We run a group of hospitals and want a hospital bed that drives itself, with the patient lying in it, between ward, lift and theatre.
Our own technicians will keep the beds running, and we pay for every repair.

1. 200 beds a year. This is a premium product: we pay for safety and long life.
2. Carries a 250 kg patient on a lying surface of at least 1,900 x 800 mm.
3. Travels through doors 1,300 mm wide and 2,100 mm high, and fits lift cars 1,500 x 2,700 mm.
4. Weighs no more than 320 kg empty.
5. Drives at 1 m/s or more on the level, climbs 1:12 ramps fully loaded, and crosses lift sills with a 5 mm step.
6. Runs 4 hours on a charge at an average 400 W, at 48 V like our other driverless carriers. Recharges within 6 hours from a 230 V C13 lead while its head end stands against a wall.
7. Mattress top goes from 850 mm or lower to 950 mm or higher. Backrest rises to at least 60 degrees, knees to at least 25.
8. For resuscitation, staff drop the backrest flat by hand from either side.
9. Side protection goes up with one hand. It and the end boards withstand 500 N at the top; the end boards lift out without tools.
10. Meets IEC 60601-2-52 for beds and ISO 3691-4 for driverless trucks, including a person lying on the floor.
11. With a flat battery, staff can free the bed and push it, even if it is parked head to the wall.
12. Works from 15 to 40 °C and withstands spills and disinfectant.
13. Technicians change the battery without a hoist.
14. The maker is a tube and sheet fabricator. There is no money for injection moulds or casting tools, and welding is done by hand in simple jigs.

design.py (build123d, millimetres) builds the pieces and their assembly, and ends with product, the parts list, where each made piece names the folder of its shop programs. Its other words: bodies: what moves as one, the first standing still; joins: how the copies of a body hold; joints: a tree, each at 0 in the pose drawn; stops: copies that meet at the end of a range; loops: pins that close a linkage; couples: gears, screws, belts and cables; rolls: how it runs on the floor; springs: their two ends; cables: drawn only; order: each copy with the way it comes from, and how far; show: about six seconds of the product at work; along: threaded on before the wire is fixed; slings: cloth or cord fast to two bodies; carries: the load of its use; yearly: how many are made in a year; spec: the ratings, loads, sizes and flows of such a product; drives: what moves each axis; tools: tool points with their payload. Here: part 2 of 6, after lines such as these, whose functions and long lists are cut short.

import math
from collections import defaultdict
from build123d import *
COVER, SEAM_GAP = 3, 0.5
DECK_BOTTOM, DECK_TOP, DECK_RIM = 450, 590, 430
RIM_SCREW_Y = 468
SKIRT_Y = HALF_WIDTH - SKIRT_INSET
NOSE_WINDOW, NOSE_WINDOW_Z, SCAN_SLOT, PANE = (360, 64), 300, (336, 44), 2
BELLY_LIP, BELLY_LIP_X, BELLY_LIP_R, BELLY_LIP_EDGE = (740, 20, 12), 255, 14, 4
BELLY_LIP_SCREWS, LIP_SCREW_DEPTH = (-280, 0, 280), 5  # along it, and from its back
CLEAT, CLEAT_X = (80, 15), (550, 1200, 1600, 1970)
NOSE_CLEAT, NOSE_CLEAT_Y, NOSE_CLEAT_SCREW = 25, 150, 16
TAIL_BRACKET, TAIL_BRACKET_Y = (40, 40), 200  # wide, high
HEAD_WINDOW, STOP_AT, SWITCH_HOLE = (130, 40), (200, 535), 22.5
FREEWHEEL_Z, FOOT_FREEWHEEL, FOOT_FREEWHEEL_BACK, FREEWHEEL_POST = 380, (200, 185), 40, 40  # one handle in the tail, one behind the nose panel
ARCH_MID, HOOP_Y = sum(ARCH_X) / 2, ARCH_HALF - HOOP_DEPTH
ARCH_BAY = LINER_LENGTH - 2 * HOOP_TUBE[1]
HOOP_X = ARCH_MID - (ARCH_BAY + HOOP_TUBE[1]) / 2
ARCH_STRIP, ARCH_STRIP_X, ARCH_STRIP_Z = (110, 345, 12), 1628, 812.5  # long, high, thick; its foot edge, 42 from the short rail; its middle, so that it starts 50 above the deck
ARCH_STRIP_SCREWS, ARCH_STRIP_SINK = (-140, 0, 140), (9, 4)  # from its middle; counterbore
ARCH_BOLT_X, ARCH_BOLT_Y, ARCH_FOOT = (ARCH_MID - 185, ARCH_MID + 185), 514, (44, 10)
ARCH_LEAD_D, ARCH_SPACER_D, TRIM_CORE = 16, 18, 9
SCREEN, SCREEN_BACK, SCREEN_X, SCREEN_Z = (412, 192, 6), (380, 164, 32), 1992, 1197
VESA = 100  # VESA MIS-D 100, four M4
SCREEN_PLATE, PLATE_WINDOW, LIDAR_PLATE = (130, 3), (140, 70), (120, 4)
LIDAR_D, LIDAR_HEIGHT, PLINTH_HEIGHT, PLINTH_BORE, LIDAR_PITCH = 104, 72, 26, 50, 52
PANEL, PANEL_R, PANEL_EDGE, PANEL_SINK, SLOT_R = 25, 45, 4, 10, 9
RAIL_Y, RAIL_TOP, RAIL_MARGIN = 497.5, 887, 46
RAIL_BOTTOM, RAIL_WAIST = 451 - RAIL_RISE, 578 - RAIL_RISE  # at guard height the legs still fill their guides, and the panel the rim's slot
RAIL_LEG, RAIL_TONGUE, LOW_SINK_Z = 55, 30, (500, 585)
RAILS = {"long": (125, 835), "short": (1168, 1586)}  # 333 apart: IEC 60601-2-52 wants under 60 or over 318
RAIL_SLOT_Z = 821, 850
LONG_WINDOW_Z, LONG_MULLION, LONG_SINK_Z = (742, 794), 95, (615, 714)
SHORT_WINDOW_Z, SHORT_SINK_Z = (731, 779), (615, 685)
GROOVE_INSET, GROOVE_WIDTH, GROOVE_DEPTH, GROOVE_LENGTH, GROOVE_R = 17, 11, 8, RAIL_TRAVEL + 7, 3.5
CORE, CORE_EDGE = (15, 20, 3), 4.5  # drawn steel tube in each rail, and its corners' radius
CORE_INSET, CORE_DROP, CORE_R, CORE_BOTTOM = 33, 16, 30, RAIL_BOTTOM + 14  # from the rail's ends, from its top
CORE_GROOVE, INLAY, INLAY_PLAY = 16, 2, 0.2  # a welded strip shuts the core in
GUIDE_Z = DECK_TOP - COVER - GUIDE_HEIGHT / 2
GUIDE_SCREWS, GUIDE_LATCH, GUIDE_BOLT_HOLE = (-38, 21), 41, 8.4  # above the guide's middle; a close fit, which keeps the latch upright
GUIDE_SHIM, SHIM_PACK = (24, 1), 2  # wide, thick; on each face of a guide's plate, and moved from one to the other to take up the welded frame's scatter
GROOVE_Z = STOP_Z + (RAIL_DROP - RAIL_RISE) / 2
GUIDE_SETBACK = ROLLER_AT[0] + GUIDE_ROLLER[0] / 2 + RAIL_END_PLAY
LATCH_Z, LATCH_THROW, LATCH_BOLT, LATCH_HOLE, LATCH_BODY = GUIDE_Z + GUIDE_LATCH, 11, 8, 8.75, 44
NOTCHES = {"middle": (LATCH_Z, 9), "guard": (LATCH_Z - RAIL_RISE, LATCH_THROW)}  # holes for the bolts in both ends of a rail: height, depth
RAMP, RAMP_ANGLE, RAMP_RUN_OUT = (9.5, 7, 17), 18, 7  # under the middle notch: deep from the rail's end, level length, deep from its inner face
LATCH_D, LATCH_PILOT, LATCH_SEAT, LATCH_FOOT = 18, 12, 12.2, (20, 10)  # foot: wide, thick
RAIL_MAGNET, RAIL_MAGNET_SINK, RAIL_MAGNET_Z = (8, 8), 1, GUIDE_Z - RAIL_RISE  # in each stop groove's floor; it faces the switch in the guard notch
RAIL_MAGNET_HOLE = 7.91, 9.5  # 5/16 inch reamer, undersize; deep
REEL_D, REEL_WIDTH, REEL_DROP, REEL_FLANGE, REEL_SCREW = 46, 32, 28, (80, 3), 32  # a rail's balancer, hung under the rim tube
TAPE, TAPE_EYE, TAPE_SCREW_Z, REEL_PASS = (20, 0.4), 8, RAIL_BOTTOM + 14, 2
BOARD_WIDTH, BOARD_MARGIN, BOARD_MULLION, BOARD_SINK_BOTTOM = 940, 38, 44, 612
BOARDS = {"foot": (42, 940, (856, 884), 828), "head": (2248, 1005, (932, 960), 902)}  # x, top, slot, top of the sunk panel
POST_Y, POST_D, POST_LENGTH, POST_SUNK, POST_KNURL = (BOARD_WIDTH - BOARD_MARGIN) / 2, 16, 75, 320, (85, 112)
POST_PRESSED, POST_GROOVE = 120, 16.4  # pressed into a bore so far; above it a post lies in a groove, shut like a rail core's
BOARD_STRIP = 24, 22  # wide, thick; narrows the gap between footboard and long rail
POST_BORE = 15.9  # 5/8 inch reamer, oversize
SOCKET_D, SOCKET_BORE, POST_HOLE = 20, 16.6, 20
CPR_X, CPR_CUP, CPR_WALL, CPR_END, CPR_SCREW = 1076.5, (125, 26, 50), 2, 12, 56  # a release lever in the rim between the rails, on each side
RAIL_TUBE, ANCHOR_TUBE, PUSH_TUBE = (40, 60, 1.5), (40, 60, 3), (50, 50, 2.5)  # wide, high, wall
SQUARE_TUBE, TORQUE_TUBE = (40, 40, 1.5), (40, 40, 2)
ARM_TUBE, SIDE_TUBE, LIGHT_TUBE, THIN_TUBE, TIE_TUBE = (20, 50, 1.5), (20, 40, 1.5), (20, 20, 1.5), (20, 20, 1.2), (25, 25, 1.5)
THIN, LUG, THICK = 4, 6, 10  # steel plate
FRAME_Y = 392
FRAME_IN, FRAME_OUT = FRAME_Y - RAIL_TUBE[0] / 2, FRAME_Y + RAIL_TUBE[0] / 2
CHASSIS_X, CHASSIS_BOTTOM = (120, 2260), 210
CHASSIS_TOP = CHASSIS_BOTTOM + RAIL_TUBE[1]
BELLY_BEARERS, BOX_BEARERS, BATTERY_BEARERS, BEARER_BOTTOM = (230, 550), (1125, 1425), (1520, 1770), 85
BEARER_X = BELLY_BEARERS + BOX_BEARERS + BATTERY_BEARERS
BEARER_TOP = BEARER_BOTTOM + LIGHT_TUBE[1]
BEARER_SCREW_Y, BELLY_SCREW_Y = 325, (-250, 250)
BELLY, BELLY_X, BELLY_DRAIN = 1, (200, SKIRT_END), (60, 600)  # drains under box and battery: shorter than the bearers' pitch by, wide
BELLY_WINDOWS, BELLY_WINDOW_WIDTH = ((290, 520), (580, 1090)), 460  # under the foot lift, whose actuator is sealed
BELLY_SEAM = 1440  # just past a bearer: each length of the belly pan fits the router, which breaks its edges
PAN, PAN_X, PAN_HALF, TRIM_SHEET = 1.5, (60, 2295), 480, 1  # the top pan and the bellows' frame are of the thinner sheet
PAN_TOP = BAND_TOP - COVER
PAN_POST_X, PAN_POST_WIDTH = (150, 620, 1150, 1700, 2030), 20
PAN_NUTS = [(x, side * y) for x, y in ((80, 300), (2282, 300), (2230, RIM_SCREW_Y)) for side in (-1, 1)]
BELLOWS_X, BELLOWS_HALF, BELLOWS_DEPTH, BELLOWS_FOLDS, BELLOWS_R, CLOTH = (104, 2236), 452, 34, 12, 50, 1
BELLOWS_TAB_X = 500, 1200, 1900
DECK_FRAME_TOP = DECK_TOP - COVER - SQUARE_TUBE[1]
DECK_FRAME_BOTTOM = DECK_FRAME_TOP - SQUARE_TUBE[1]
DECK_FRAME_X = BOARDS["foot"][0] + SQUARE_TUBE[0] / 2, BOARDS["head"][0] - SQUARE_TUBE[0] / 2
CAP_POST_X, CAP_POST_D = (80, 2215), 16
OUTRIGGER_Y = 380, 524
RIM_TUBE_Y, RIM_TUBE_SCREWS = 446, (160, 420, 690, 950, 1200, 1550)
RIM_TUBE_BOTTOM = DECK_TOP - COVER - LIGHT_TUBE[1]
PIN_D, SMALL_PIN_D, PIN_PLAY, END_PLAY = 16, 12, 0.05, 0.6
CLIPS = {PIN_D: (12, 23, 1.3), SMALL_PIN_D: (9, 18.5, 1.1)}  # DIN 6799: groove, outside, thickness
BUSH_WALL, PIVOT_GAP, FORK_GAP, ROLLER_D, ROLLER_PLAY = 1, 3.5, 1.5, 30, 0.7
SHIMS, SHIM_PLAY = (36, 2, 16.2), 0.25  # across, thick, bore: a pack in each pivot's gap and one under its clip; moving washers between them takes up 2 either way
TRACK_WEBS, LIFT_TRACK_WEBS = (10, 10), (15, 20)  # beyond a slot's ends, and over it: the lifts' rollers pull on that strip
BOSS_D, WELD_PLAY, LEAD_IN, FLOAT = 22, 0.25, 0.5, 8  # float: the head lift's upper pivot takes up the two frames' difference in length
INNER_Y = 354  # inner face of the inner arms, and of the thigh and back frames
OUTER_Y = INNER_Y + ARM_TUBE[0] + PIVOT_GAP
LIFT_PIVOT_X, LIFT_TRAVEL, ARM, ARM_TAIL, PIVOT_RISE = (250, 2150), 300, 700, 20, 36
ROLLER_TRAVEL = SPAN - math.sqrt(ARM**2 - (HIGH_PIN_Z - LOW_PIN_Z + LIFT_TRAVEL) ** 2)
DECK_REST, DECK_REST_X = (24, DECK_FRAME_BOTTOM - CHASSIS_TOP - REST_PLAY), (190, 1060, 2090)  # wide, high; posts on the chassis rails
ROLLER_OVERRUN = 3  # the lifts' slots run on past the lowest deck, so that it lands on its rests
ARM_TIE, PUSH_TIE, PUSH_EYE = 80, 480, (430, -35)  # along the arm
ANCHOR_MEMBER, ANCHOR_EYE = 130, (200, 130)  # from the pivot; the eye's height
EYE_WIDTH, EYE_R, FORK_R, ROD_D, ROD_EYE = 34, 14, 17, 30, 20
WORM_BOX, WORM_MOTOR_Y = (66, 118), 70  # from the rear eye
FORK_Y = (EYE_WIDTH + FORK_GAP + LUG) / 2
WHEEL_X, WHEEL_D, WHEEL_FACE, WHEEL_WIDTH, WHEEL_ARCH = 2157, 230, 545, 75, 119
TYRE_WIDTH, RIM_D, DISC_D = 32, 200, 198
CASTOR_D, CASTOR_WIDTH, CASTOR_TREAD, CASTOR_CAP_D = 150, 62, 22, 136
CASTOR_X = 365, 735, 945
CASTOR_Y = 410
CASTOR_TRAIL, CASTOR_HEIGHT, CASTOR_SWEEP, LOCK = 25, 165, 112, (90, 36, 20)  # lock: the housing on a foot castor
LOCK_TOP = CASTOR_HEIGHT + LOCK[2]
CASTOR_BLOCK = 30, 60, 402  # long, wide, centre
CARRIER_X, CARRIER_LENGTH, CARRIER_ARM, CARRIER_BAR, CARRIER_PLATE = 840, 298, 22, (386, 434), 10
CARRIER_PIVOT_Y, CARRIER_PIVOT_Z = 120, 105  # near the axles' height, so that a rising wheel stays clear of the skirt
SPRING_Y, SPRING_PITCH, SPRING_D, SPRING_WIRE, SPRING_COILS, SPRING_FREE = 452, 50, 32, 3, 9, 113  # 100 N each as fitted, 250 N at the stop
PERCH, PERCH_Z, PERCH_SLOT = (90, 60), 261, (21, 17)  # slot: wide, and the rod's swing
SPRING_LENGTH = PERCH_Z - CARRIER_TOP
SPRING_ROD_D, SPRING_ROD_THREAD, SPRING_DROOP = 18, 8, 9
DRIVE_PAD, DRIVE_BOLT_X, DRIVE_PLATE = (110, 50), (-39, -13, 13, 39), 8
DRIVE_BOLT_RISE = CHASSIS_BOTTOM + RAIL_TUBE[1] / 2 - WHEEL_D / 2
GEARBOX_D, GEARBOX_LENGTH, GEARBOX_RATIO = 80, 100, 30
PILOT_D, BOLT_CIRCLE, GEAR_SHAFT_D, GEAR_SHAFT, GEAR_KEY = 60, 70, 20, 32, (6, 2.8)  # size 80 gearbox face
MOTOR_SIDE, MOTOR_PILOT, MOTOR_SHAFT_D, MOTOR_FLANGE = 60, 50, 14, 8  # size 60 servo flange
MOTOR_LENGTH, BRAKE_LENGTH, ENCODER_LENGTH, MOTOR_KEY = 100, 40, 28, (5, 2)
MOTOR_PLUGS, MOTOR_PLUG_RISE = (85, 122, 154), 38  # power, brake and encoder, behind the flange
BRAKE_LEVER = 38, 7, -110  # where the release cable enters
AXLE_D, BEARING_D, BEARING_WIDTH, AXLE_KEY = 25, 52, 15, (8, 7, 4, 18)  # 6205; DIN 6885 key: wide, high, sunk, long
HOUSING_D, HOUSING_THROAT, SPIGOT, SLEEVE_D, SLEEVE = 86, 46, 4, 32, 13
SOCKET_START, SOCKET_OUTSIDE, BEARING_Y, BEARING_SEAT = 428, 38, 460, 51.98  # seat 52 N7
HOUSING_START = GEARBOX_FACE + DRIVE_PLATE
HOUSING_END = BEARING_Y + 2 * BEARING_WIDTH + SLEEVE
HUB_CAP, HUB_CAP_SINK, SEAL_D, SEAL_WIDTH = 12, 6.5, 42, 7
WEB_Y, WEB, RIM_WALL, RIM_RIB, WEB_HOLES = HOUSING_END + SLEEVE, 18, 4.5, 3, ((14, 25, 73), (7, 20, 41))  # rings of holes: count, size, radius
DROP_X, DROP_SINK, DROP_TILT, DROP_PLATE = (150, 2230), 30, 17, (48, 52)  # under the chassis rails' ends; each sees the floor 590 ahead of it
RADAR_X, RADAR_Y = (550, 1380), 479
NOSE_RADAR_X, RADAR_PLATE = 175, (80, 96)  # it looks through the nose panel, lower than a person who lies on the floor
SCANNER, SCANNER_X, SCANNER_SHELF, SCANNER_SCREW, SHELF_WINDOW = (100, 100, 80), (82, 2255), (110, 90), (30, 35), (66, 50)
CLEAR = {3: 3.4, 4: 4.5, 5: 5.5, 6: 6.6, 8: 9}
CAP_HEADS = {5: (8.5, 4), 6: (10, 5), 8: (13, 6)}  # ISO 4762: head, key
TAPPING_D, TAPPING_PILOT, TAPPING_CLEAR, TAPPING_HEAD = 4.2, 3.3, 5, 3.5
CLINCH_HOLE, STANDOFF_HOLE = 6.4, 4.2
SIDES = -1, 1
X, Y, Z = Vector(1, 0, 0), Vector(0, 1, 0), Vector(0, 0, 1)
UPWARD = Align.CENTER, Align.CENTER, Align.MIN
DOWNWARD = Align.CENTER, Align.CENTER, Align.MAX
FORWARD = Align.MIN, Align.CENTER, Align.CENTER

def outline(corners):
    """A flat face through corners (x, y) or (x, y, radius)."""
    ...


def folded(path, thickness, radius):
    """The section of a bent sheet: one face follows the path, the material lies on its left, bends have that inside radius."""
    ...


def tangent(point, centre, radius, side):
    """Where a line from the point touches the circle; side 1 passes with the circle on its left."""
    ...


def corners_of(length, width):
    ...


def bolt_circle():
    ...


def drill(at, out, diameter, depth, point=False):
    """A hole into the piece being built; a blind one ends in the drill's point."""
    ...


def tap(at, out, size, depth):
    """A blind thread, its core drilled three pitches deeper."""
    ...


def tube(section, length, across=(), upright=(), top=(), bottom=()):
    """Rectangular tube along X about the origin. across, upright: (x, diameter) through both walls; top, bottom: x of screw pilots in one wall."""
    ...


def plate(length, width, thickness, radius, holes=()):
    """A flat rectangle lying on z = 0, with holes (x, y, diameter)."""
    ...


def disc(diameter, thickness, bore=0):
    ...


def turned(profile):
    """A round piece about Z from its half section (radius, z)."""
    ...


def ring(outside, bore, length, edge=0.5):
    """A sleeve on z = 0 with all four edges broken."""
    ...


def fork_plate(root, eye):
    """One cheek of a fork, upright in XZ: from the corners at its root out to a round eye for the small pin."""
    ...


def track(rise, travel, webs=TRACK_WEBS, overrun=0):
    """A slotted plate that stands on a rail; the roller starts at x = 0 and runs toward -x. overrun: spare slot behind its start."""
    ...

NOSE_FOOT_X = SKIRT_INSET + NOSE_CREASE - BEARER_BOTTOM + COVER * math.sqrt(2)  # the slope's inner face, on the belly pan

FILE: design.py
def make_arch_foot():
    y = ARCH_BOLT_Y - HOOP_Y
    with BuildPart() as foot:
        add(plate(ARCH_BAY, *ARCH_FOOT, 1, [(x - ARCH_MID, y, 8) for x in ARCH_BOLT_X]))
        with BuildSketch():
            with Locations((0, y - 2 * ARCH_LEAD_D)):
                RectangleRounded(2 * ARCH_LEAD_D, 5 * ARCH_LEAD_D, 6)
        extrude(amount=ARCH_FOOT[1], mode=Mode.SUBTRACT)
    return foot.part


def make_arch_spacer():
    # Takes the screw's force through the plastic rim
    return ring(ARCH_SPACER_D, CLEAR[8], COVER)


def make_arch_strip():
    """Narrows the gap between the short rail and the arch; its z = 0 face lies on the arch's liner."""
    length, height, thickness = ARCH_STRIP
    with BuildPart() as strip:
        with BuildSketch():
            RectangleRounded(length, height, 5)
        extrude(amount=thickness)
        fillet(strip.edges().filter_by(Axis.Z, reverse=True), 3)
        for y in ARCH_STRIP_SCREWS:
            spot = (HOOP_X - ARCH_STRIP_X - length / 2, y, thickness)
            drill(spot, Z, TAPPING_CLEAR, thickness)
            drill(spot, Z, *ARCH_STRIP_SINK)
    return strip.part


def make_screen_plate():
    shift = SCREEN_X - ARCH_MID
    with BuildPart() as mount:
        add(plate(ARCH_BAY, *SCREEN_PLATE, 1, [(x + shift, y, CLEAR[4]) for x, y in corners_of(VESA, VESA)]))
        with BuildSketch():
            with GridLocations((ARCH_BAY + VESA) / 2, 0, 2, 1):
                RectangleRounded(*PLATE_WINDOW, 15)
        extrude(amount=SCREEN_PLATE[1], mode=Mode.SUBTRACT)
    return mount.part


def make_lidar_plate():
    with BuildPart() as mount:
        add(plate(ARCH_BAY, *LIDAR_PLATE, 1, [(0, 0, PLINTH_BORE), *((x, y, CLEAR[5]) for x, y in corners_of(LIDAR_PITCH, LIDAR_PITCH))]))
        with BuildSketch():
            with GridLocations((ARCH_BAY + LIDAR_D) / 2, 0, 2, 1):
                RectangleRounded(*PLATE_WINDOW, 15)
        extrude(amount=LIDAR_PLATE[1], mode=Mode.SUBTRACT)
    return mount.part


def make_lidar_plinth():
    with BuildPart() as plinth:
        add(ring(LIDAR_D, PLINTH_BORE, PLINTH_HEIGHT + COVER, 1))
        with Locations(corners_of(LIDAR_PITCH, LIDAR_PITCH)):
            Hole(CLEAR[5] / 2)
    return plinth.part


# ================================================================ rails and boards
def openings(length, margin, heights, mullion=0):
    """Slots or sunk panels across a rail or board: centre x, centre z, width, height."""
    width, z, high = length - 2 * margin, sum(heights) / 2, heights[1] - heights[0]
    if not mullion:
        return [(0, z, width, high)]
    return [(side * (width + mullion) / 4, z, (width - mullion) / 2, high) for side in SIDES]


def rail_layout(which):
    """Outline, slots and sunk panels of a side rail."""
    length = RAILS[which][1] - RAILS[which][0]
    half, leg, tongue = length / 2, length / 2 - RAIL_LEG, RAIL_TONGUE / 2
    side = [(tongue, RAIL_BOTTOM, 8), (tongue, RAIL_WAIST, 30), (leg, RAIL_WAIST, 30), (leg, RAIL_BOTTOM, 8), (half, RAIL_BOTTOM, 8), (half, RAIL_TOP, PANEL_R)]
    corners = side + [(-x, z, radius) for x, z, radius in side[::-1]]
    windows, mullion, sink = (LONG_WINDOW_Z, LONG_MULLION, LONG_SINK_Z) if which == "long" else (SHORT_WINDOW_Z, 0, SHORT_SINK_Z)
    slots = openings(length, RAIL_MARGIN, RAIL_SLOT_Z) + openings(length, RAIL_MARGIN, windows, mullion)
    return corners, slots, openings(length, RAIL_MARGIN, sink) + openings(length, RAIL_MARGIN, LOW_SINK_Z)


def board_layout(which):
    _, top, slot, sink_top = BOARDS[which]
    half = BOARD_WIDTH / 2
    corners = [(-half, DECK_TOP, 5), (half, DECK_TOP, 5), (half, top, PANEL_R), (-half, top, PANEL_R)]
    return corners, openings(BOARD_WIDTH, BOARD_MARGIN, slot, BOARD_MULLION), openings(BOARD_WIDTH, BOARD_MARGIN, (BOARD_SINK_BOTTOM, sink_top))


def routed_panel(corners, slots, sinks):
    """A rail or board lying flat about z = 0, its y pointing up the bed."""
    with BuildPart() as panel:
        with BuildSketch():
            add(outline(corners))
            for x, y, width, height in slots:
                with Locations((x, y)):
                    RectangleRounded(width, height, SLOT_R, mode=Mode.SUBTRACT)
        extrude(amount=PANEL / 2, both=True)
        fillet(panel.edges().filter_by(Axis.Z, reverse=True), PANEL_EDGE)
        with BuildSketch(*(Plane.XY.offset(side * PANEL / 2) for side in SIDES)):
            for x, y, width, height in sinks:
                with Locations((x, y)):
                    RectangleRounded(width, height, SLOT_R + 2)
        extrude(amount=PANEL_SINK, both=True, mode=Mode.SUBTRACT)
        fillet(panel.edges(Select.LAST).filter_by(Axis.Z, reverse=True), PANEL_EDGE)
    return panel.part


def core_corner(which):
    """A steel core runs up one post of the rail, along its top bar and down the other: the corner of its centre line."""
    return (RAILS[which][1] - RAILS[which][0]) / 2 - CORE_INSET, RAIL_TOP - CORE_DROP


def core_groove(which, width=CORE_GROOVE):
    (x, top), r = core_corner(which), width / 2
    side = [(x - r, top - r, CORE_R - r), (x - r, CORE_BOTTOM - r, r), (x + r, CORE_BOTTOM - r, r), (x + r, top + r, CORE_R + r)]
    return outline(side + [(-u, v, radius) for u, v, radius in side[::-1]])


CORE_MIDDLE = INLAY + (CORE[1] - PANEL) / 2


def rail_core(which):
    (x, top), (wide, deep, wall) = core_corner(which), CORE
    with BuildPart() as core:
        with BuildLine(Plane.XY.offset(CORE_MIDDLE)) as path:
            FilletPolyline((-x, CORE_BOTTOM), (-x, top), (x, top), (x, CORE_BOTTOM), radius=CORE_R)
        with BuildSketch(Plane((-x, CORE_BOTTOM, CORE_MIDDLE), X, Y)):
            RectangleRounded(wide, deep, CORE_EDGE)
            RectangleRounded(wide - 2 * wall, deep - 2 * wall, CORE_EDGE - wall, mode=Mode.SUBTRACT)
        sweep(path=path.wire())
    return core.part


def make_long_rail_core():
    return rail_core("long")


def make_short_rail_core():
    return rail_core("short")


def rail_inlay(which):
    # Welded in by hot gas all round and dressed flush
    with BuildPart() as inlay:
        with BuildSketch(Plane.XY.offset(-PANEL / 2)):
            add(core_groove(which, CORE_GROOVE - INLAY_PLAY))
        extrude(amount=INLAY)
    return inlay.part


def make_long_rail_inlay():
    return rail_inlay("long")


def make_short_rail_inlay():
    return rail_inlay("short")


def latch_ramp(which, side):
    """Pushes a bolt out of the middle notch as the rail is pulled up; the notch's upper half still bears on the bolt."""
    half, (deep, level, _) = (RAILS[which][1] - RAILS[which][0]) / 2, RAMP
    foot = LATCH_Z - level - (deep + RAMP_RUN_OUT) / math.tan(math.radians(RAMP_ANGLE))
    corners = [(half + RAMP_RUN_OUT, LATCH_Z, 0), (half - deep, LATCH_Z, GROOVE_R), (half - deep, LATCH_Z - level, GROOVE_R), (half + RAMP_RUN_OUT, foot, 0)]
    return outline([(side * x, z, radius) for x, z, radius in corners])


def side_rail(which):
    half = (RAILS[which][1] - RAILS[which][0]) / 2
    with BuildPart() as rail:
        add(routed_panel(*rail_layout(which)))
        with BuildSketch(Plane.XY.offset(-PANEL / 2)):  # grooves and holes
            with Locations([(side * (half - GROOVE_INSET), GROOVE_Z) for side in SIDES]):
                RectangleRounded(GROOVE_WIDTH, GROOVE_LENGTH, GROOVE_R)
        extrude(amount=GROOVE_DEPTH, mode=Mode.SUBTRACT)
        with BuildSketch(Plane.XY.offset(-PANEL / 2)):
            add(core_groove(which))
        extrude(amount=INLAY + CORE[1], mode=Mode.SUBTRACT)
        with BuildSketch(Plane.XY.offset(-PANEL / 2)):
            add([latch_ramp(which, side) for side in SIDES])
        extrude(amount=RAMP[2], mode=Mode.SUBTRACT)
        for side in SIDES:
            for z, depth in NOTCHES.values():
                drill((side * half, z, 0), X * side, LATCH_HOLE, depth, point=True)
            drill((side * (half - GROOVE_INSET), RAIL_MAGNET_Z, GROOVE_DEPTH - PANEL / 2), -Z, *RAIL_MAGNET_HOLE, point=True)
        drill((0, TAPE_SCREW_Z, -PANEL / 2), -Z, TAPPING_PILOT, 16, point=True)
    return rail.part


def make_long_rail():
    return side_rail("long")


def make_short_rail():
    return side_rail("short")


def end_board(which):
    with BuildPart() as board:
        add(routed_panel(*board_layout(which)))
        for side in SIDES:
            drill((side * POST_Y, DECK_TOP, 0), -Y, POST_BORE, POST_PRESSED + 2, point=True)
        with BuildSketch(Plane.XY.offset(-PANEL / 2)):
            with Locations([(side * POST_Y, DECK_TOP + (POST_PRESSED + POST_SUNK) / 2) for side in SIDES]):
                SlotCenterToCenter(POST_SUNK - POST_PRESSED, POST_GROOVE, rotation=90)
        extrude(amount=(PANEL + POST_GROOVE) / 2, mode=Mode.SUBTRACT)
    return board.part


def make_board_inlay():
    # Shuts a post's groove; welded in and dressed flush like a rail's
    with BuildPart() as inlay:
        with BuildSketch(Plane.XY.offset(-PANEL / 2)):
            SlotCenterToCenter(POST_SUNK - POST_PRESSED, POST_GROOVE - INLAY_PLAY, rotation=90)
        extrude(amount=(PANEL - POST_GROOVE) / 2)
    return inlay.part


def make_footboard_strip():
    """Welded down an edge of the footboard's inner face; turned over, it fits the other edge."""
    outer, low, top = BOARD_WIDTH / 2 - PANEL_EDGE, DECK_TOP + 10, BOARDS["foot"][1]
    inner = outer - BOARD_STRIP[0]
    with BuildPart() as strip:
        with BuildSketch():
            add(outline([(inner, low, 5), (outer, low, 5), (outer, top - PANEL_R, 8), (outer - 12, top - 17, 8), (inner, top - 17, 5)]))
        extrude(amount=BOARD_STRIP[1] / 2, both=True)
        fillet(strip.edges().filter_by(Axis.Z, reverse=True), 3)
    return strip.part


def make_footboard():
    return end_board("foot")


def make_headboard():
    return end_board("head")


# ================================================================ chassis: all
def make_chassis_rail():
    return tube(RAIL_TUBE, CHASSIS_X[1] - CHASSIS_X[0])


def make_anchor_member():
    return tube(ANCHOR_TUBE, 2 * FRAME_IN)


def make_cross_member():
    return tube(SIDE_TUBE, 2 * FRAME_IN, bottom=[side * TAIL_BRACKET_Y for side in SIDES])


def make_carrier_member():
    return tube(SIDE_TUBE, 2 * FRAME_IN)


CARRIER_HANGER = CHASSIS_BOTTOM - CARRIER_PIVOT_Z + FORK_R


def make_carrier_hanger():
    return tube(SIDE_TUBE, CARRIER_HANGER, across=[(CARRIER_HANGER / 2 - FORK_R, PIN_D)])


def make_bearer():
    return tube(LIGHT_TUBE, 2 * FRAME_Y + LIGHT_TUBE[0], top=[side * BEARER_SCREW_Y for side in SIDES], bottom=BELLY_SCREW_Y)


def make_hanger():
    return tube(THIN_TUBE, CHASSIS_BOTTOM - BEARER_TOP)


def make_castor_block():
    with BuildPart() as block:
        Box(*CASTOR_BLOCK[:2], CHASSIS_BOTTOM - LOCK_TOP, align=UPWARD)
        tap((0, CASTOR_Y - CASTOR_BLOCK[2], 0), -Z, 12, 14)
    return block.part


def make_pan_post():
    foot, height = 45, PAN_TOP - TRIM_SHEET - CHASSIS_TOP
    with BuildPart() as post:
        with BuildSketch(Plane.YZ):
            add(folded([(PAN_HALF - FRAME_OUT, height), (0, height), (0, -foot)], THIN, 1.5 * THIN))
        extrude(amount=PAN_POST_WIDTH / 2, both=True)
        drill((0, RIM_SCREW_Y - FRAME_OUT, height), Z, 4, THIN)
    return post.part


def make_spring_perch():
    with BuildPart() as perch:
        with BuildSketch():
            RectangleRounded(*PERCH, 1)
            with Locations([(side * SPRING_PITCH / 2, SPRING_Y - PERCH_SLOT[1] / 2 - FRAME_OUT - PERCH[1] / 2) for side in SIDES]):
                SlotCenterToCenter(PERCH_SLOT[1], PERCH_SLOT[0], rotation=90, mode=Mode.SUBTRACT)
        extrude(amount=LUG)
    return perch.part


def make_drive_pad():
    return plate(*DRIVE_PAD, THICK, 4, [(x, 0, 8) for x in DRIVE_BOLT_X])


def make_scanner_shelf():
    with BuildPart() as shelf:
        with BuildSketch():
            RectangleRounded(*SCANNER_SHELF, 6)
            RectangleRounded(*SHELF_WINDOW, 10, mode=Mode.SUBTRACT)
            with Locations([(SCANNER_SCREW[0] + (SCANNER_SHELF[0] - SCANNER[0]) / 2, side * SCANNER_SCREW[1]) for side in SIDES]):
                Circle(CLEAR[4] / 2, mode=Mode.SUBTRACT)
        extrude(amount=THIN)
    return shelf.part


def nose_radar_screws():
    return [(y, x) for x, y in unit_screws("Nose radar")]


def make_radar_plate():
    """Welded under the first cross member; the radar hangs from it, about its origin."""
    with BuildPart() as hanger:
        with BuildSketch():
            with Locations((CHASSIS_X[0] + RADAR_PLATE[0] / 2 - NOSE_RADAR_X, 0)):
                RectangleRounded(*RADAR_PLATE, 6)
            with Locations(nose_radar_screws()):
                Circle(CLEAR[4] / 2, mode=Mode.SUBTRACT)
        extrude(amount=PAN)
    return hanger.part


def make_freewheel_post():
    """Stands on the first bearer; its origin is the control's axis."""
    half, foot = FREEWHEEL_POST / 2, BEARER_TOP - FOOT_FREEWHEEL[1]
    with BuildPart() as post:
        with BuildSketch():
            add(outline([(-half, foot), (half, foot), (half, half, half), (-half, half, half)]))
            Circle(SWITCH_HOLE / 2, mode=Mode.SUBTRACT)
        extrude(amount=-THIN)
    return post.part


def make_sensor_plate():
    """Hangs under a chassis rail, and aims a drop sensor down along +x; two of its holes serve on each side of the bed."""
    with BuildPart() as hanger:
        with BuildSketch(Plane.XZ):
            with Locations((0, -DROP_PLATE[1] / 2)):
                RectangleRounded(*DROP_PLATE, 1)
            with Locations(Pos(0, -DROP_SINK) * Rot(0, 0, -DROP_TILT)), Locations(corners_of(*(2 * v for v in unit_screws("Drop sensor")[1]))):
                Circle(CLEAR[4] / 2, mode=Mode.SUBTRACT)
        extrude(amount=PAN / 2, both=True)
    return hanger.part


def make_pivot_lug():
    with BuildPart() as lug:
        with BuildSketch(Plane.XZ):
            a, b, eye = (-28, 0), (28, 0), (0, PIVOT_RISE)
            add(outline([a, b, tangent(b, eye, 20, 1), tangent(a, eye, 20, -1)]))
            with Locations(eye):
                Circle(20)
                Circle(PIN_D / 2, mode=Mode.SUBTRACT)
        extrude(amount=LUG / 2, both=True)
    return lug.part


def make_lift_track():
    return track(PIVOT_RISE, ROLLER_TRAVEL, LIFT_TRACK_WEBS, ROLLER_OVERRUN)


def make_deck_rest():
    """Stands on a chassis rail, outside the scissors; the lowered deck lies on it, clear of the base's covers."""
    return plate(*DECK_REST, THICK, 1)


def make_float_track():
    return track(PIVOT_RISE, FLOAT)


def make_lift_anchor():
    """Welded under the anchor member, whose lower face is its z = 0."""
    half = RAIL_TUBE[0] / 2
    return fork_plate([(half + 6, 40), (half, 40), (half, 0), (-half + 2, 0)], (ANCHOR_EYE[0] - ANCHOR_MEMBER, ANCHOR_EYE[1] - CHASSIS_BOTTOM))

def belly_sheet(start, end):
    with BuildPart() as pan:
        with BuildSketch():
            with Locations(((start + end) / 2, 0)):
                RectangleRounded(end - start, 2 * (SKIRT_Y - COVER - 1), 8)
            for side in SIDES:
                for first, last in ((CASTOR_X[0], CASTOR_X[0]), CASTOR_X[1:]):
                    with Locations(((first + last) / 2, side * (CASTOR_Y - CASTOR_SWEEP + 200))):
                        RectangleRounded(last - first + 2 * CASTOR_SWEEP, 400, 90, mode=Mode.SUBTRACT)
            with Locations(belly_screws() + lip_screws()):
                Circle(TAPPING_CLEAR / 2, mode=Mode.SUBTRACT)
            for first, last in (BOX_BEARERS, BATTERY_BEARERS):
                with Locations(((first + last) / 2, 0)):
                    RectangleRounded(last - first - BELLY_DRAIN[0], BELLY_DRAIN[1], 20, mode=Mode.SUBTRACT)
            for first, last in BELLY_WINDOWS:
                with Locations(((first + last) / 2, 0)):
                    RectangleRounded(last - first, BELLY_WINDOW_WIDTH, 20, mode=Mode.SUBTRACT)
            with Locations([(x, side * RADAR_Y) for x in RADAR_X for side in SIDES]), Locations(unit_screws("Side radar")):
                Circle(CLEAR[4] / 2, mode=Mode.SUBTRACT)
        extrude(amount=BELLY)
    return pan.part


def make_belly_pan():
    return belly_sheet(BELLY_X[0], BELLY_SEAM - SEAM_GAP)


def make_head_belly_pan():
    return belly_sheet(BELLY_SEAM + SEAM_GAP, BELLY_X[1])


def cleat_spots():
    return [(x, side * (SKIRT_Y - COVER - CLEAT[1] / 2)) for side in SIDES for x in CLEAT_X]


def lip_screws():
    return [(BELLY_LIP_X - LIP_SCREW_DEPTH, y) for y in BELLY_LIP_SCREWS]


def belly_screws():
    nose = [(NOSE_FOOT_X + NOSE_CLEAT_SCREW, side * NOSE_CLEAT_Y) for side in SIDES]
    return [(x, y) for x in BEARER_X for y in BELLY_SCREW_Y] + cleat_spots() + nose


def bellows_outline(inset):
    return Pos(sum(BELLOWS_X) / 2) * outline([(i * ((BELLOWS_X[1] - BELLOWS_X[0]) / 2 - inset), j * (BELLOWS_HALF - inset), BELLOWS_R - inset)
                                              for i, j in ((-1, -1), (1, -1), (1, 1), (-1, 1))])


def make_top_pan():
    with BuildPart() as pan:
        with BuildSketch():
            with Locations((sum(PAN_X) / 2, 0)):
                RectangleRounded(PAN_X[1] - PAN_X[0], 2 * PAN_HALF, 20)
            add(bellows_outline(BELLOWS_DEPTH), mode=Mode.SUBTRACT)
            with Locations([(x, side * RIM_SCREW_Y) for x in PAN_POST_X for side in SIDES]):
                Circle(CLEAR[5] / 2, mode=Mode.SUBTRACT)
            with Locations(PAN_NUTS):
                Circle(CLINCH_HOLE / 2, mode=Mode.SUBTRACT)
        extrude(amount=TRIM_SHEET)
    return pan.part


def make_bellows_frame():
    inner = BELLOWS_HALF - BELLOWS_DEPTH
    with BuildPart() as frame:
        with BuildSketch():
            add(bellows_outline(-2))
            add(bellows_outline(BELLOWS_DEPTH), mode=Mode.SUBTRACT)
            for x, side in ((x, side) for x in BELLOWS_TAB_X for side in SIDES):
                with Locations((x, side * (inner + FRAME_Y) / 2)):
                    RectangleRounded(60, inner - FRAME_Y + 24, 6)
                with Locations((x, side * FRAME_Y)):
                    Circle(TAPPING_CLEAR / 2, mode=Mode.SUBTRACT)
        extrude(amount=TRIM_SHEET)
    return frame.part


def make_bellows():
    """Pleated coated cloth, folded shut."""
    height = DECK_FRAME_BOTTOM - TRIM_SHEET - PAN_TOP
    pitch = (height - CLOTH) / BELLOWS_FOLDS
    with BuildPart() as bellows:
        with BuildSketch(*(Plane.XY.offset(k * pitch) for k in range(BELLOWS_FOLDS + 1))):
            add(bellows_outline(0))
            add(bellows_outline(BELLOWS_DEPTH), mode=Mode.SUBTRACT)
        extrude(amount=CLOTH)
        for first, inset in enumerate((BELLOWS_DEPTH - CLOTH, 0)):  # inner and outer creases in turn
            with BuildSketch(*(Plane.XY.offset(k * pitch) for k in range(first, BELLOWS_FOLDS, 2))):
                add(bellows_outline(inset))
                add(bellows_outline(inset + CLOTH), mode=Mode.SUBTRACT)
            extrude(amount=pitch)
    return bellows.part


# ================================================================ castors and their carriers
CASTOR_STUD, CASTOR_COLLAR, CASTOR_SPINDLE, CASTOR_RACE, CASTOR_AXLE = (12, CARRIER_PLATE), (40, 4), (12, 40), (22, 3, 7), 12  # race: across, thick, below the shoulder


def castor_stem(locking):
    """Its origin is on top of the collar; a foot castor has its lock between collar and stud."""
    with BuildPart() as stem:
        if locking:
            Box(*LOCK, align=UPWARD)
        with Locations((0, 0, LOCK[2] * locking)):
            Cylinder(CASTOR_STUD[0] / 2, CASTOR_STUD[1], align=UPWARD)
        with BuildSketch():
            RegularPolygon(CASTOR_COLLAR[0] / 2, 6)
        extrude(amount=-CASTOR_COLLAR[1])
        Cylinder(CASTOR_SPINDLE[0] / 2, CASTOR_SPINDLE[1], align=DOWNWARD)
        with Locations((0, 0, -CASTOR_RACE[2])):
            Cylinder(CASTOR_RACE[0] / 2, CASTOR_RACE[1], align=DOWNWARD)
    return stem.part


def make_castor_body():
    """The swivelling web between the twin wheels; its origin is on the floor under the stem."""
    top, web = CASTOR_HEIGHT - CASTOR_COLLAR[1] - 0.05, CASTOR_WIDTH - 2 * CASTOR_TREAD - 1
    with BuildPart() as body:
        with BuildSketch(Plane.XZ):
            with Locations((CASTOR_TRAIL, CASTOR_D / 2)):
                Circle(CASTOR_D / 2 - 6)
            add(outline([(-22, 100), (22, 100), (22, top), (-22, top)]))
            with Locations((CASTOR_TRAIL, CASTOR_D / 2)):
                Circle(CASTOR_AXLE / 2 + 0.03, mode=Mode.SUBTRACT)
        extrude(amount=web / 2, both=True)
        with Locations((0, 0, top)):
            Cylinder(24, top - CASTOR_D - 2, align=DOWNWARD)
        drill((0, 0, top), Z, CASTOR_SPINDLE[0] + 0.06, CASTOR_SPINDLE[1] - CASTOR_COLLAR[1] + 0.5)
        drill((0, 0, CASTOR_HEIGHT - CASTOR_RACE[2] + 0.1), Z, CASTOR_RACE[0] + 1, CASTOR_RACE[1] + 0.2)
    return body.part


def make_castor_wheels():
    half, r, inner = CASTOR_WIDTH / 2, CASTOR_D / 2, CASTOR_WIDTH / 2 - CASTOR_TREAD
    wheel = [(CASTOR_AXLE / 2, inner), (r, inner, 5), (r, half, 5), (CASTOR_CAP_D / 2 + 0.5, half), (CASTOR_CAP_D / 2 + 0.5, half - PANE), (0, half - PANE)]
    return turned(wheel + [(p[0], -p[1], *p[2:]) for p in wheel[::-1]])


def make_castor_cap():
    return disc(CASTOR_CAP_D, PANE)


def make_castor_carrier():
    half, inner, (bar, outer) = CARRIER_LENGTH / 2, CARRIER_LENGTH / 2 - CARRIER_ARM, CARRIER_BAR
    root, tab = CARRIER_PIVOT_Y - 28, SPRING_Y + SPRING_D / 2 + 2
    side = [(inner, bar, 40), (inner, root, 3), (half, root, 3), (half, outer, 30), (PERCH[0] / 2, outer, 10), (PERCH[0] / 2, tab, 18)]
    with BuildPart() as carrier:
        with BuildSketch():
            add(outline(side + [(-x, y, radius) for x, y, radius in side[::-1]]))
            with Locations([(x - CARRIER_X, CASTOR_Y) for x in CASTOR_X[1:]]):
                Circle(CASTOR_STUD[0] / 2, mode=Mode.SUBTRACT)
            with Locations([(side * SPRING_PITCH / 2, SPRING_Y) for side in SIDES]):
                Circle(SPRING_ROD_THREAD / 2, mode=Mode.SUBTRACT)
        extrude(amount=CARRIER_PLATE)
    return carrier.part


def make_carrier_ear():
    with BuildPart() as ear:
        with BuildSketch(Plane.XZ):
            a, b, eye = (-22, 0), (22, 0), (0, CASTOR_HEIGHT - CARRIER_PIVOT_Z)
            add(outline([a, b, tangent(b, eye, FORK_R, 1), tangent(a, eye, FORK_R, -1)]))
            with Locations(eye):
                Circle(FORK_R)
                Circle(PIN_D / 2 + BUSH_WALL, mode=Mode.SUBTRACT)
        extrude(amount=LUG / 2, both=True)
    return ear.part


def make_carrier_spring():
    return disc(SPRING_D, SPRING_LENGTH, SPRING_D - 2 * SPRING_WIRE)


def spring_rod_profile():
    r, stud, neck = SPRING_ROD_D / 2, SPRING_ROD_THREAD / 2, SPRING_LENGTH + LUG + SPRING_DROOP
    return [(stud - 1, -CARRIER_PLATE), (stud, 1 - CARRIER_PLATE), (stud, -2.5), (stud - 1, -2.5), (stud - 1, 0), (r, 0), (r, neck), (r + 6, neck), (r + 6, neck + 6)]


def make_spring_rod():
    # Guides the spring; its head is the carrier's droop stop
    profile = spring_rod_profile()
    with BuildPart() as rod:
        add(turned([(0, -CARRIER_PLATE), *profile, (0, profile[-1][1])]))
        for side in SIDES:
            drill((side * SPRING_ROD_D / 2, 0, profile[-1][1]), Z, 4, 3, point=True)
    return rod.part


def make_drive_plate():
    half, top = DRIVE_PAD[0] / 2, DRIVE_BOLT_RISE + DRIVE_PAD[1] / 2
    shoulders, boss = [(-half, top - DRIVE_PAD[1] - 10), (half, top - DRIVE_PAD[1] - 10)], HOUSING_D / 2 + 2
    with BuildPart() as bracket:
        with BuildSketch():
            add(outline([shoulders[1], (half, top, 6), (-half, top, 6), shoulders[0], tangent(shoulders[0], (0, 0), boss, 1), tangent(shoulders[1], (0, 0), boss, -1)]))
            Circle(boss)
            Circle(PILOT_D / 2, mode=Mode.SUBTRACT)
            with Locations(bolt_circle()):
                Circle(CLEAR[6] / 2, mode=Mode.SUBTRACT)
            with Locations([(x, DRIVE_BOLT_RISE) for x in DRIVE_BOLT_X]):
                Circle(CLEAR[8] / 2, mode=Mode.SUBTRACT)
        extrude(amount=DRIVE_PLATE)
    return bracket.part


def housing_profiles():
    """Outside and inside of the hub housing, from the spigot outward; z = 0 lies on the drive plate."""
    length, seat_z, spigot = HOUSING_END - HOUSING_START, BEARING_Y - HOUSING_START, (PILOT_D - 0.04) / 2
    outside = [(spigot - 0.5, -SPIGOT), (spigot, 0.5 - SPIGOT), (spigot, 0), (HOUSING_D / 2 - 0.5, 0), (HOUSING_D / 2, 0.5), (HOUSING_D / 2, length - 0.5), (HOUSING_D / 2 - 0.5, length)]
    inside = [(HOUSING_THROAT / 2, -SPIGOT), (HOUSING_THROAT / 2, seat_z), (BEARING_SEAT / 2, seat_z), (BEARING_SEAT / 2, length - 0.8), (BEARING_SEAT / 2 + 0.8, length)]
    return outside, inside


def make_hub_housing():
    outside, inside = housing_profiles()
    with BuildPart() as housing:
        add(turned(outside + inside[::-1]))
        with Locations(bolt_circle()):
            Hole(CLEAR[6] / 2)
    return housing.part


def make_hub_cap():
    with BuildPart() as cap:
        add(ring(HOUSING_D, SEAL_D, HUB_CAP))
        with Locations([(x, y, HUB_CAP) for x, y in bolt_circle()]):
            CounterBoreHole(CLEAR[6] / 2, 5.5, HUB_CAP_SINK)
    return cap.part


def make_inner_sleeve():
    return ring(SLEEVE_D, AXLE_D + 0.05, SLEEVE)


def make_outer_sleeve():
    return ring(BEARING_D - 0.2, HOUSING_THROAT - 2, SLEEVE)


AXLE_LENGTH, SOCKET_DEPTH, AXLE_THREAD = WEB_Y + WEB - 0.5 - SOCKET_START, 28, 20
KEY_Z = WEB_Y + WEB / 2 - SOCKET_START


def axle_profile():
    """From the wheel's end back to the socket."""
    r, shoulder = AXLE_D / 2 + 0.003, BEARING_Y - SOCKET_START
    return [(r - 1, AXLE_LENGTH), (r, AXLE_LENGTH - 1), (r, shoulder), (SLEEVE_D / 2, shoulder), (SLEEVE_D / 2, shoulder - 2), (SOCKET_OUTSIDE / 2, shoulder - 5),
            (SOCKET_OUTSIDE / 2, 0.5), (SOCKET_OUTSIDE / 2 - 0.5, 0)]


def make_axle():
    b = GEAR_SHAFT_D / 2
    with BuildPart() as axle:
        add(turned([(0, AXLE_LENGTH), *axle_profile(), (b + 0.5, 0), (b, 0.5), (b, SOCKET_DEPTH), (0, SOCKET_DEPTH)]))
        tap((0, 0, AXLE_LENGTH), Z, 8, AXLE_THREAD)
        with Locations((0, 0, 0)):
            Box(b + GEAR_KEY[1], GEAR_KEY[0], SOCKET_DEPTH - 5, align=(Align.MIN, Align.CENTER, Align.MIN), mode=Mode.SUBTRACT)
        with BuildSketch(Plane.YZ.offset(AXLE_D / 2 - AXLE_KEY[2])):
            with Locations((0, AXLE_LENGTH)):
                SlotCenterToCenter(2 * (AXLE_LENGTH - KEY_Z + AXLE_KEY[3] / 2), AXLE_KEY[0], rotation=90)
        extrude(amount=AXLE_KEY[1], mode=Mode.SUBTRACT)
    return axle.part


def make_axle_key():
    with BuildPart() as key:
        Box(AXLE_KEY[1], AXLE_KEY[0], AXLE_KEY[3], align=FORWARD)
    return key.part


def make_hub_washer():
    return ring(SLEEVE_D + 4, CLEAR[8], 3)


def rim_profiles():
    """Outside and inside of the rim from its inner edge, the way the wheel faces."""
    r, width, bore = RIM_D / 2, WHEEL_WIDTH - COVER, AXLE_D / 2 + 0.02
    web = WEB_Y - WHEEL_FACE + WHEEL_WIDTH
    outside = [(r - 1, 0), (r, 1), (r, TYRE_WIDTH), (r + RIM_RIB, TYRE_WIDTH), (r + RIM_RIB, WHEEL_WIDTH - TYRE_WIDTH), (r, WHEEL_WIDTH - TYRE_WIDTH), (r, width - 1), (r - 1, width)]
    inside = [(r - RIM_WALL, 0), (r - RIM_WALL, web), (bore + 0.5, web), (bore, web + 0.5), (bore, web + WEB), (r - RIM_WALL - 4, web + WEB), (r - RIM_WALL - 4, width)]
    return outside, inside


def make_wheel_rim():
    outside, inside = rim_profiles()
    with BuildPart() as rim:
        add(turned(outside + inside[::-1]))
        for count, size, radius in WEB_HOLES:
            with PolarLocations(radius, count, 180):
                Hole(size / 2, 2 * WHEEL_WIDTH)
        Box(AXLE_D / 2 + AXLE_KEY[1] - AXLE_KEY[2] + 0.3, AXLE_KEY[0], WHEEL_WIDTH, align=(Align.MIN, Align.CENTER, Align.MIN), mode=Mode.SUBTRACT)
    return rim.part


def make_tyre():
    return turned([(RIM_D / 2 + 0.05, 0), (WHEEL_D / 2, 0, 7), (WHEEL_D / 2, TYRE_WIDTH, 7), (RIM_D / 2 + 0.05, TYRE_WIDTH)])


def make_wheel_disc():
    return disc(DISC_D, COVER)


def make_shaft_seal():
    r, b = SEAL_D / 2, SLEEVE_D / 2
    return turned([(r, 0), (r, SEAL_WIDTH), (b + 1, SEAL_WIDTH), (b, 2), (b + 1, 1), (b + 2, SEAL_WIDTH - 2), (r - 1.5, SEAL_WIDTH - 2), (r - 1.5, 0)])


def make_bearing_inner():
    return ring(33.6, AXLE_D, BEARING_WIDTH, 0.3)


def make_bearing_outer():
    return ring(BEARING_D, 33.7, BEARING_WIDTH, 0.3)


def make_gearbox():
    """Planetary gearbox; z = 0 is its output face."""
    r, length = GEARBOX_D / 2, GEARBOX_LENGTH
    with BuildPart() as case:
        add(turned([(GEAR_SHAFT_D / 2 + 0.05, 3), (PILOT_D / 2 - 0.02, 3), (PILOT_D / 2 - 0.02, 0), (r, 0, 1), (r, -length, 1), (MOTOR_PILOT / 2, -length), (MOTOR_PILOT / 2, 4 - length),
                    (13.05, 4 - length), (13.05, 40 - length), (28, 40 - length), (28, -20), (GEAR_SHAFT_D / 2 + 0.05, -20)]))
        for x, y in bolt_circle():
            drill((x, y, 0), Z, 6, 16)
            drill((x, y, -length), -Z, 5, 12)
    return case.part


def make_gearbox_output():
    with BuildPart() as output:
        b = GEAR_SHAFT_D / 2 - 0.01
        add(turned([(0, GEAR_SHAFT), (b - 0.5, GEAR_SHAFT), (b, GEAR_SHAFT - 0.5), (b, -20.1), (27, -20.1), (27, 45 - GEARBOX_LENGTH), (0, 45 - GEARBOX_LENGTH)]))
        with Locations((0, 0, 8)):
            Box(b + GEAR_KEY[1] - 0.3, GEAR_KEY[0] - 0.02, 20, align=(Align.MIN, Align.CENTER, Align.MIN))
    return output.part


def make_gearbox_input():
    b = MOTOR_SHAFT_D / 2
    with BuildPart() as sun:
        add(turned([(b, 5), (13, 5), (13, 40.1), (16, 40.1), (16, 44.5), (0, 44.5), (0, 32), (b, 32)]))
        Box(b + MOTOR_KEY[1] + 0.3, MOTOR_KEY[0], 30, align=(Align.MIN, Align.CENTER, Align.MIN), mode=Mode.SUBTRACT)
    return sun.part


def make_motor_stator():
    """Servo motor with its brake and encoder behind it; z = 0 is its flange."""
    brake, encoder = MOTOR_LENGTH + BRAKE_LENGTH, MOTOR_LENGTH + BRAKE_LENGTH + ENCODER_LENGTH
    with BuildPart() as motor:
        with BuildSketch():
            RectangleRounded(MOTOR_SIDE, MOTOR_SIDE, 4)
            with Locations(bolt_circle()):
                Circle(CLEAR[5] / 2, mode=Mode.SUBTRACT)
        extrude(amount=-MOTOR_FLANGE)
        add(turned([(0, 3), (MOTOR_PILOT / 2 - 0.02, 3), (MOTOR_PILOT / 2 - 0.02, -1), (29, -1), (29, -MOTOR_LENGTH), (27, -MOTOR_LENGTH), (27, -MOTOR_LENGTH - 2),
                    (29, -MOTOR_LENGTH - 2), (29, -brake), (25, -brake), (25, -encoder, 4), (0, -encoder)]))
        with Locations([(0, MOTOR_PLUG_RISE - 8, -z) for z in MOTOR_PLUGS]):
            Box(22, 16, 18)
        with Locations((BRAKE_LEVER[0] - 4, 0, BRAKE_LEVER[2])):
            Box(20, 2 * BRAKE_LEVER[1], 12)
        add(turned([(0, 3), (MOTOR_SHAFT_D / 2 + 0.05, 3), (MOTOR_SHAFT_D / 2 + 0.05, -15), (17, -15), (17, 15 - MOTOR_LENGTH), (MOTOR_SHAFT_D / 2 + 0.05, 15 - MOTOR_LENGTH),
                    (MOTOR_SHAFT_D / 2 + 0.05, -brake - 10), (0, -brake - 10)]), mode=Mode.SUBTRACT)
    return motor.part


def make_motor_rotor():
    r, end = MOTOR_SHAFT_D / 2, -MOTOR_LENGTH - BRAKE_LENGTH - 9
    with BuildPart() as rotor:
        add(turned([(0, 30), (r, 30), (r, -15.1), (16.5, -15.1), (16.5, 15.1 - MOTOR_LENGTH), (r, 15.1 - MOTOR_LENGTH), (r, end), (0, end)]))
        with Locations((0, 0, 8)):
            Box(r + MOTOR_KEY[1], MOTOR_KEY[0], 20, align=(Align.MIN, Align.CENTER, Align.MIN))
    return rotor.part


# ================================================================ pivots, scissors and actuators: all
PIN_HEAD = 3
LUG_GRIP, CROSS_GRIP, FORK_GRIP = ARM_TUBE[0] + PIVOT_GAP + LUG + SHIMS[1], 2 * ARM_TUBE[0] + PIVOT_GAP + SHIMS[1], 2 * FORK_Y + LUG


def pin_sizes(diameter, grip):
    """Shank radius, head radius, both flanks of the clip groove, and the tip; the head bears on z = 0."""
    near = -grip - END_PLAY
    far = near - CLIPS[diameter][2] - 0.05
    return (diameter - PIN_PLAY) / 2, diameter / 2 + 2.5, (near, far), round(far - 3)


def pin(diameter, grip):
    r, head, (near, far), end = pin_sizes(diameter, grip)
    root = CLIPS[diameter][0] / 2
    return turned([(0, PIN_HEAD), (head, PIN_HEAD), (head, 0), (r, 0), (r, near), (root, near), (root, far), (r, far), (r, end + 1), (r - 1, end), (0, end)])


def make_pivot_pin():
    return pin(PIN_D, LUG_GRIP)


def make_cross_pin():
    return pin(PIN_D, CROSS_GRIP)


def make_fork_pin():
    return pin(SMALL_PIN_D, FORK_GRIP)


def clip(diameter):
    groove, outside, thickness = CLIPS[diameter]
    with BuildPart() as piece:
        add(disc(outside, thickness, groove))
        Box(outside, 0.85 * groove, thickness, align=(Align.MIN, Align.CENTER, Align.MIN), mode=Mode.SUBTRACT)
    return piece.part


def bush(bore, length):
    """A plain bush whose flange lies on z = 0."""
    b = bore / 2
    return turned([(b, BUSH_WALL), (b + 4, BUSH_WALL), (b + 4, 0), (b + BUSH_WALL, 0), (b + BUSH_WALL, -length), (b, -length)])


def make_roller():
    return ring(ROLLER_D, PIN_D, LUG)


def boss(bore):
    """Welded through a tube and dressed flush, then reamed in line with its fellow; its mouth is z = 0."""
    r, b = BOSS_D / 2, bore / 2
    return turned([(b, -ARM_TUBE[0]), (r, -ARM_TUBE[0]), (r, 0), (b + LEAD_IN, 0), (b, -LEAD_IN)])


def make_bush_boss():
    return boss(PIN_D + 2 * BUSH_WALL)


def make_pin_boss():
    return boss(PIN_D)


def arm():
    """A scissor arm about its middle pivot."""
    return tube(ARM_TUBE, ARM + 2 * ARM_TAIL, across=[(x, BOSS_D + WELD_PLAY) for x in (-ARM / 2, 0, ARM / 2)])


def make_inner_arm():
    return arm()


def make_outer_arm():
    return arm()


def make_inner_tie():
    return tube(THIN_TUBE, 2 * INNER_Y)


def make_outer_tie():
    return tube(THIN_TUBE, 2 * OUTER_Y)


def make_push_tie():
    return tube(PUSH_TUBE, 2 * INNER_Y)


def make_push_lug():
    """Wraps the push tie's lower corner; the tie's middle is its origin."""
    half = PUSH_TUBE[0] / 2
    return fork_plate([(15, -half - 8), (15, -half), (-half, -half), (-half, 15), (-half - 8, 15)], (PUSH_EYE[0] - PUSH_TIE, PUSH_EYE[1]))


def actuator_case(length):
    """Worm-driven lead screw actuator along X from its rear eye, that long between its eyes when drawn in."""
    with BuildPart() as case:
        with BuildSketch(Plane.XZ):
            with Locations((WORM_BOX[0] / 2, 0)):
                SlotCenterToCenter(WORM_BOX[0], 2 * EYE_R)
            Circle(SMALL_PIN_D / 2, mode=Mode.SUBTRACT)
        extrude(amount=EYE_WIDTH / 2, both=True)
        with BuildSketch(Plane.YZ.offset(WORM_BOX[0])):
            with Locations((WORM_MOTOR_Y / 2, 0)):
                SlotCenterToCenter(WORM_MOTOR_Y, 64)
        extrude(amount=WORM_BOX[1] - WORM_BOX[0])
        with BuildSketch(Plane.YZ.offset(WORM_BOX[1])):
            Circle(25)
        extrude(amount=length - 35 - WORM_BOX[1])
        with BuildSketch(Plane.YZ.offset(WORM_BOX[1])):
            with Locations((WORM_MOTOR_Y, 0)):
                Circle(29)
        extrude(amount=110)
        drill((length - 35, 0, 0), X, ROD_D + 0.1, length - 100)
    return case.part


def actuator_rod(length):
    """Its origin is the front eye."""
    with BuildPart() as rod:
        with BuildSketch(Plane.XZ):
            with Locations((-ROD_EYE / 2, 0)):
                SlotCenterToCenter(ROD_EYE, 2 * EYE_R)
            Circle(SMALL_PIN_D / 2, mode=Mode.SUBTRACT)
        extrude(amount=EYE_WIDTH / 2, both=True)
        with BuildSketch(Plane.YZ.offset(-ROD_EYE)):
            Circle(ROD_D / 2)
        extrude(amount=86 - length)
    return rod.part


# ================================================================ deck: all
def make_deck_rail():
    return tube(SQUARE_TUBE, DECK_FRAME_X[1] - DECK_FRAME_X[0], bottom=[x - sum(DECK_FRAME_X) / 2 for x in BELLOWS_TAB_X])


def make_deck_member():
    return tube(TORQUE_TUBE, 2 * FRAME_IN)


SOCKET_MEMBER_Y = -BOARD_WIDTH / 2, POST_Y - SIDE_TUBE[1] / 2


def make_socket_member():
    """Has a board's round socket at its near end; the slotted one is welded to its far end."""
    return tube(SQUARE_TUBE, SOCKET_MEMBER_Y[1] - SOCKET_MEMBER_Y[0], upright=[(-POST_Y - sum(SOCKET_MEMBER_Y) / 2, SOCKET_D + WELD_PLAY)])


SOCKET_LENGTH = DECK_TOP - COVER - DECK_FRAME_BOTTOM


def make_board_socket():
    return disc(SOCKET_D, SOCKET_LENGTH, SOCKET_BORE)


def make_slotted_socket():
    # Lets the plastic board grow with the warmth
    return tube(SIDE_TUBE, SOCKET_LENGTH)


def post_profile():
    r = POST_D / 2
    return [(r - 2, POST_SUNK), (r, POST_SUNK - 2), (r, 2 - POST_LENGTH), (r - 2, -POST_LENGTH)]


def make_board_post():
    # Knurled where it is pressed into the board
    return turned([(0, POST_SUNK), *post_profile(), (0, -POST_LENGTH)])


def make_cap_post():
    with BuildPart() as post:
        Cylinder(CAP_POST_D / 2, SQUARE_TUBE[1], align=UPWARD)
        tap((0, 0, SQUARE_TUBE[1]), Z, 5, 12)
    return post.part


def make_outrigger():
    """The arch's screw passes the lower wall and bears on the upper one."""
    x = ARCH_BOLT_Y - sum(OUTRIGGER_Y) / 2
    with BuildPart() as outrigger:
        add(tube(SQUARE_TUBE, OUTRIGGER_Y[1] - OUTRIGGER_Y[0], upright=[(x, CLEAR[8])], top=[RIM_TUBE_Y - sum(OUTRIGGER_Y) / 2]))
        drill((x, 0, -SQUARE_TUBE[1] / 2), -Z, CAP_HEADS[8][0] + 1, SQUARE_TUBE[2] + 1)
    return outrigger.part


def make_guide_plate():
    """Carries a rail guide and its latch, and the rim tube on its shoulder."""
    top, bottom = LATCH_Z + 13, GUIDE_Z + GUIDE_SCREWS[0] - 13
    inner, outer, shoulder = RAIL_Y - 13.5, RAIL_Y + 13.5, RIM_TUBE_Y - LIGHT_TUBE[0] / 2
    with BuildPart() as bracket:
        with BuildSketch(Plane.YZ):
            add(outline([(FRAME_OUT, DECK_FRAME_BOTTOM + 1), (inner - 14, DECK_FRAME_BOTTOM + 1, 10), (inner, bottom, 3), (outer, bottom, 3), (outer, top, 3), (inner, top, 3),
                         (inner - 10, RIM_TUBE_BOTTOM, 10), (shoulder, RIM_TUBE_BOTTOM), (FRAME_OUT, DECK_FRAME_TOP - 1)]))
            with Locations((RIM_TUBE_Y + 8, DECK_FRAME_TOP - 10)):
                SlotOverall(44, 30, mode=Mode.SUBTRACT)
            for z, diameter in zip((*GUIDE_SCREWS, GUIDE_LATCH), (8, GUIDE_BOLT_HOLE, LATCH_SEAT)):  # the lower screw's thread is in the plate, the upper one's in the latch
                with Locations((RAIL_Y, GUIDE_Z + z)):
                    Circle(diameter / 2, mode=Mode.SUBTRACT)
        extrude(amount=LUG / 2, both=True)
    return bracket.part


def make_guide_shim():
    """Its origin is level with the guide's middle."""
    (width, thickness), low = GUIDE_SHIM, GUIDE_SCREWS[0]
    with BuildPart() as shim:
        with BuildSketch():
            with Locations((0, (low + GUIDE_LATCH) / 2)):
                SlotCenterToCenter(GUIDE_LATCH - low, width, rotation=90)
            for z, diameter in zip((*GUIDE_SCREWS, GUIDE_LATCH), (CLEAR[8], CLEAR[8], LATCH_PILOT + 1)):
                with Locations((0, z)):
                    Circle(diameter / 2, mode=Mode.SUBTRACT)
        extrude(amount=thickness / 2, both=True)
    return shim.part


RIM_TUBE_X = RAILS["long"][0] - GUIDE_SETBACK - SHIM_PACK - LUG, RAILS["short"][1] + GUIDE_SETBACK + SHIM_PACK + LUG
REEL_X = [sum(ends) / 2 for ends in RAILS.values()]


def make_rim_tube():
    """Bears the deck's rim where patients sit, the rails' balancers and a CPR lever."""
    middle = sum(RIM_TUBE_X) / 2
    return tube(LIGHT_TUBE, RIM_TUBE_X[1] - RIM_TUBE_X[0], across=[(CPR_X + side * CPR_SCREW - middle, TAPPING_PILOT) for side in SIDES],
                top=[x - middle for x in RIM_TUBE_SCREWS], bottom=[x + side * REEL_SCREW - middle for x in REEL_X for side in SIDES])
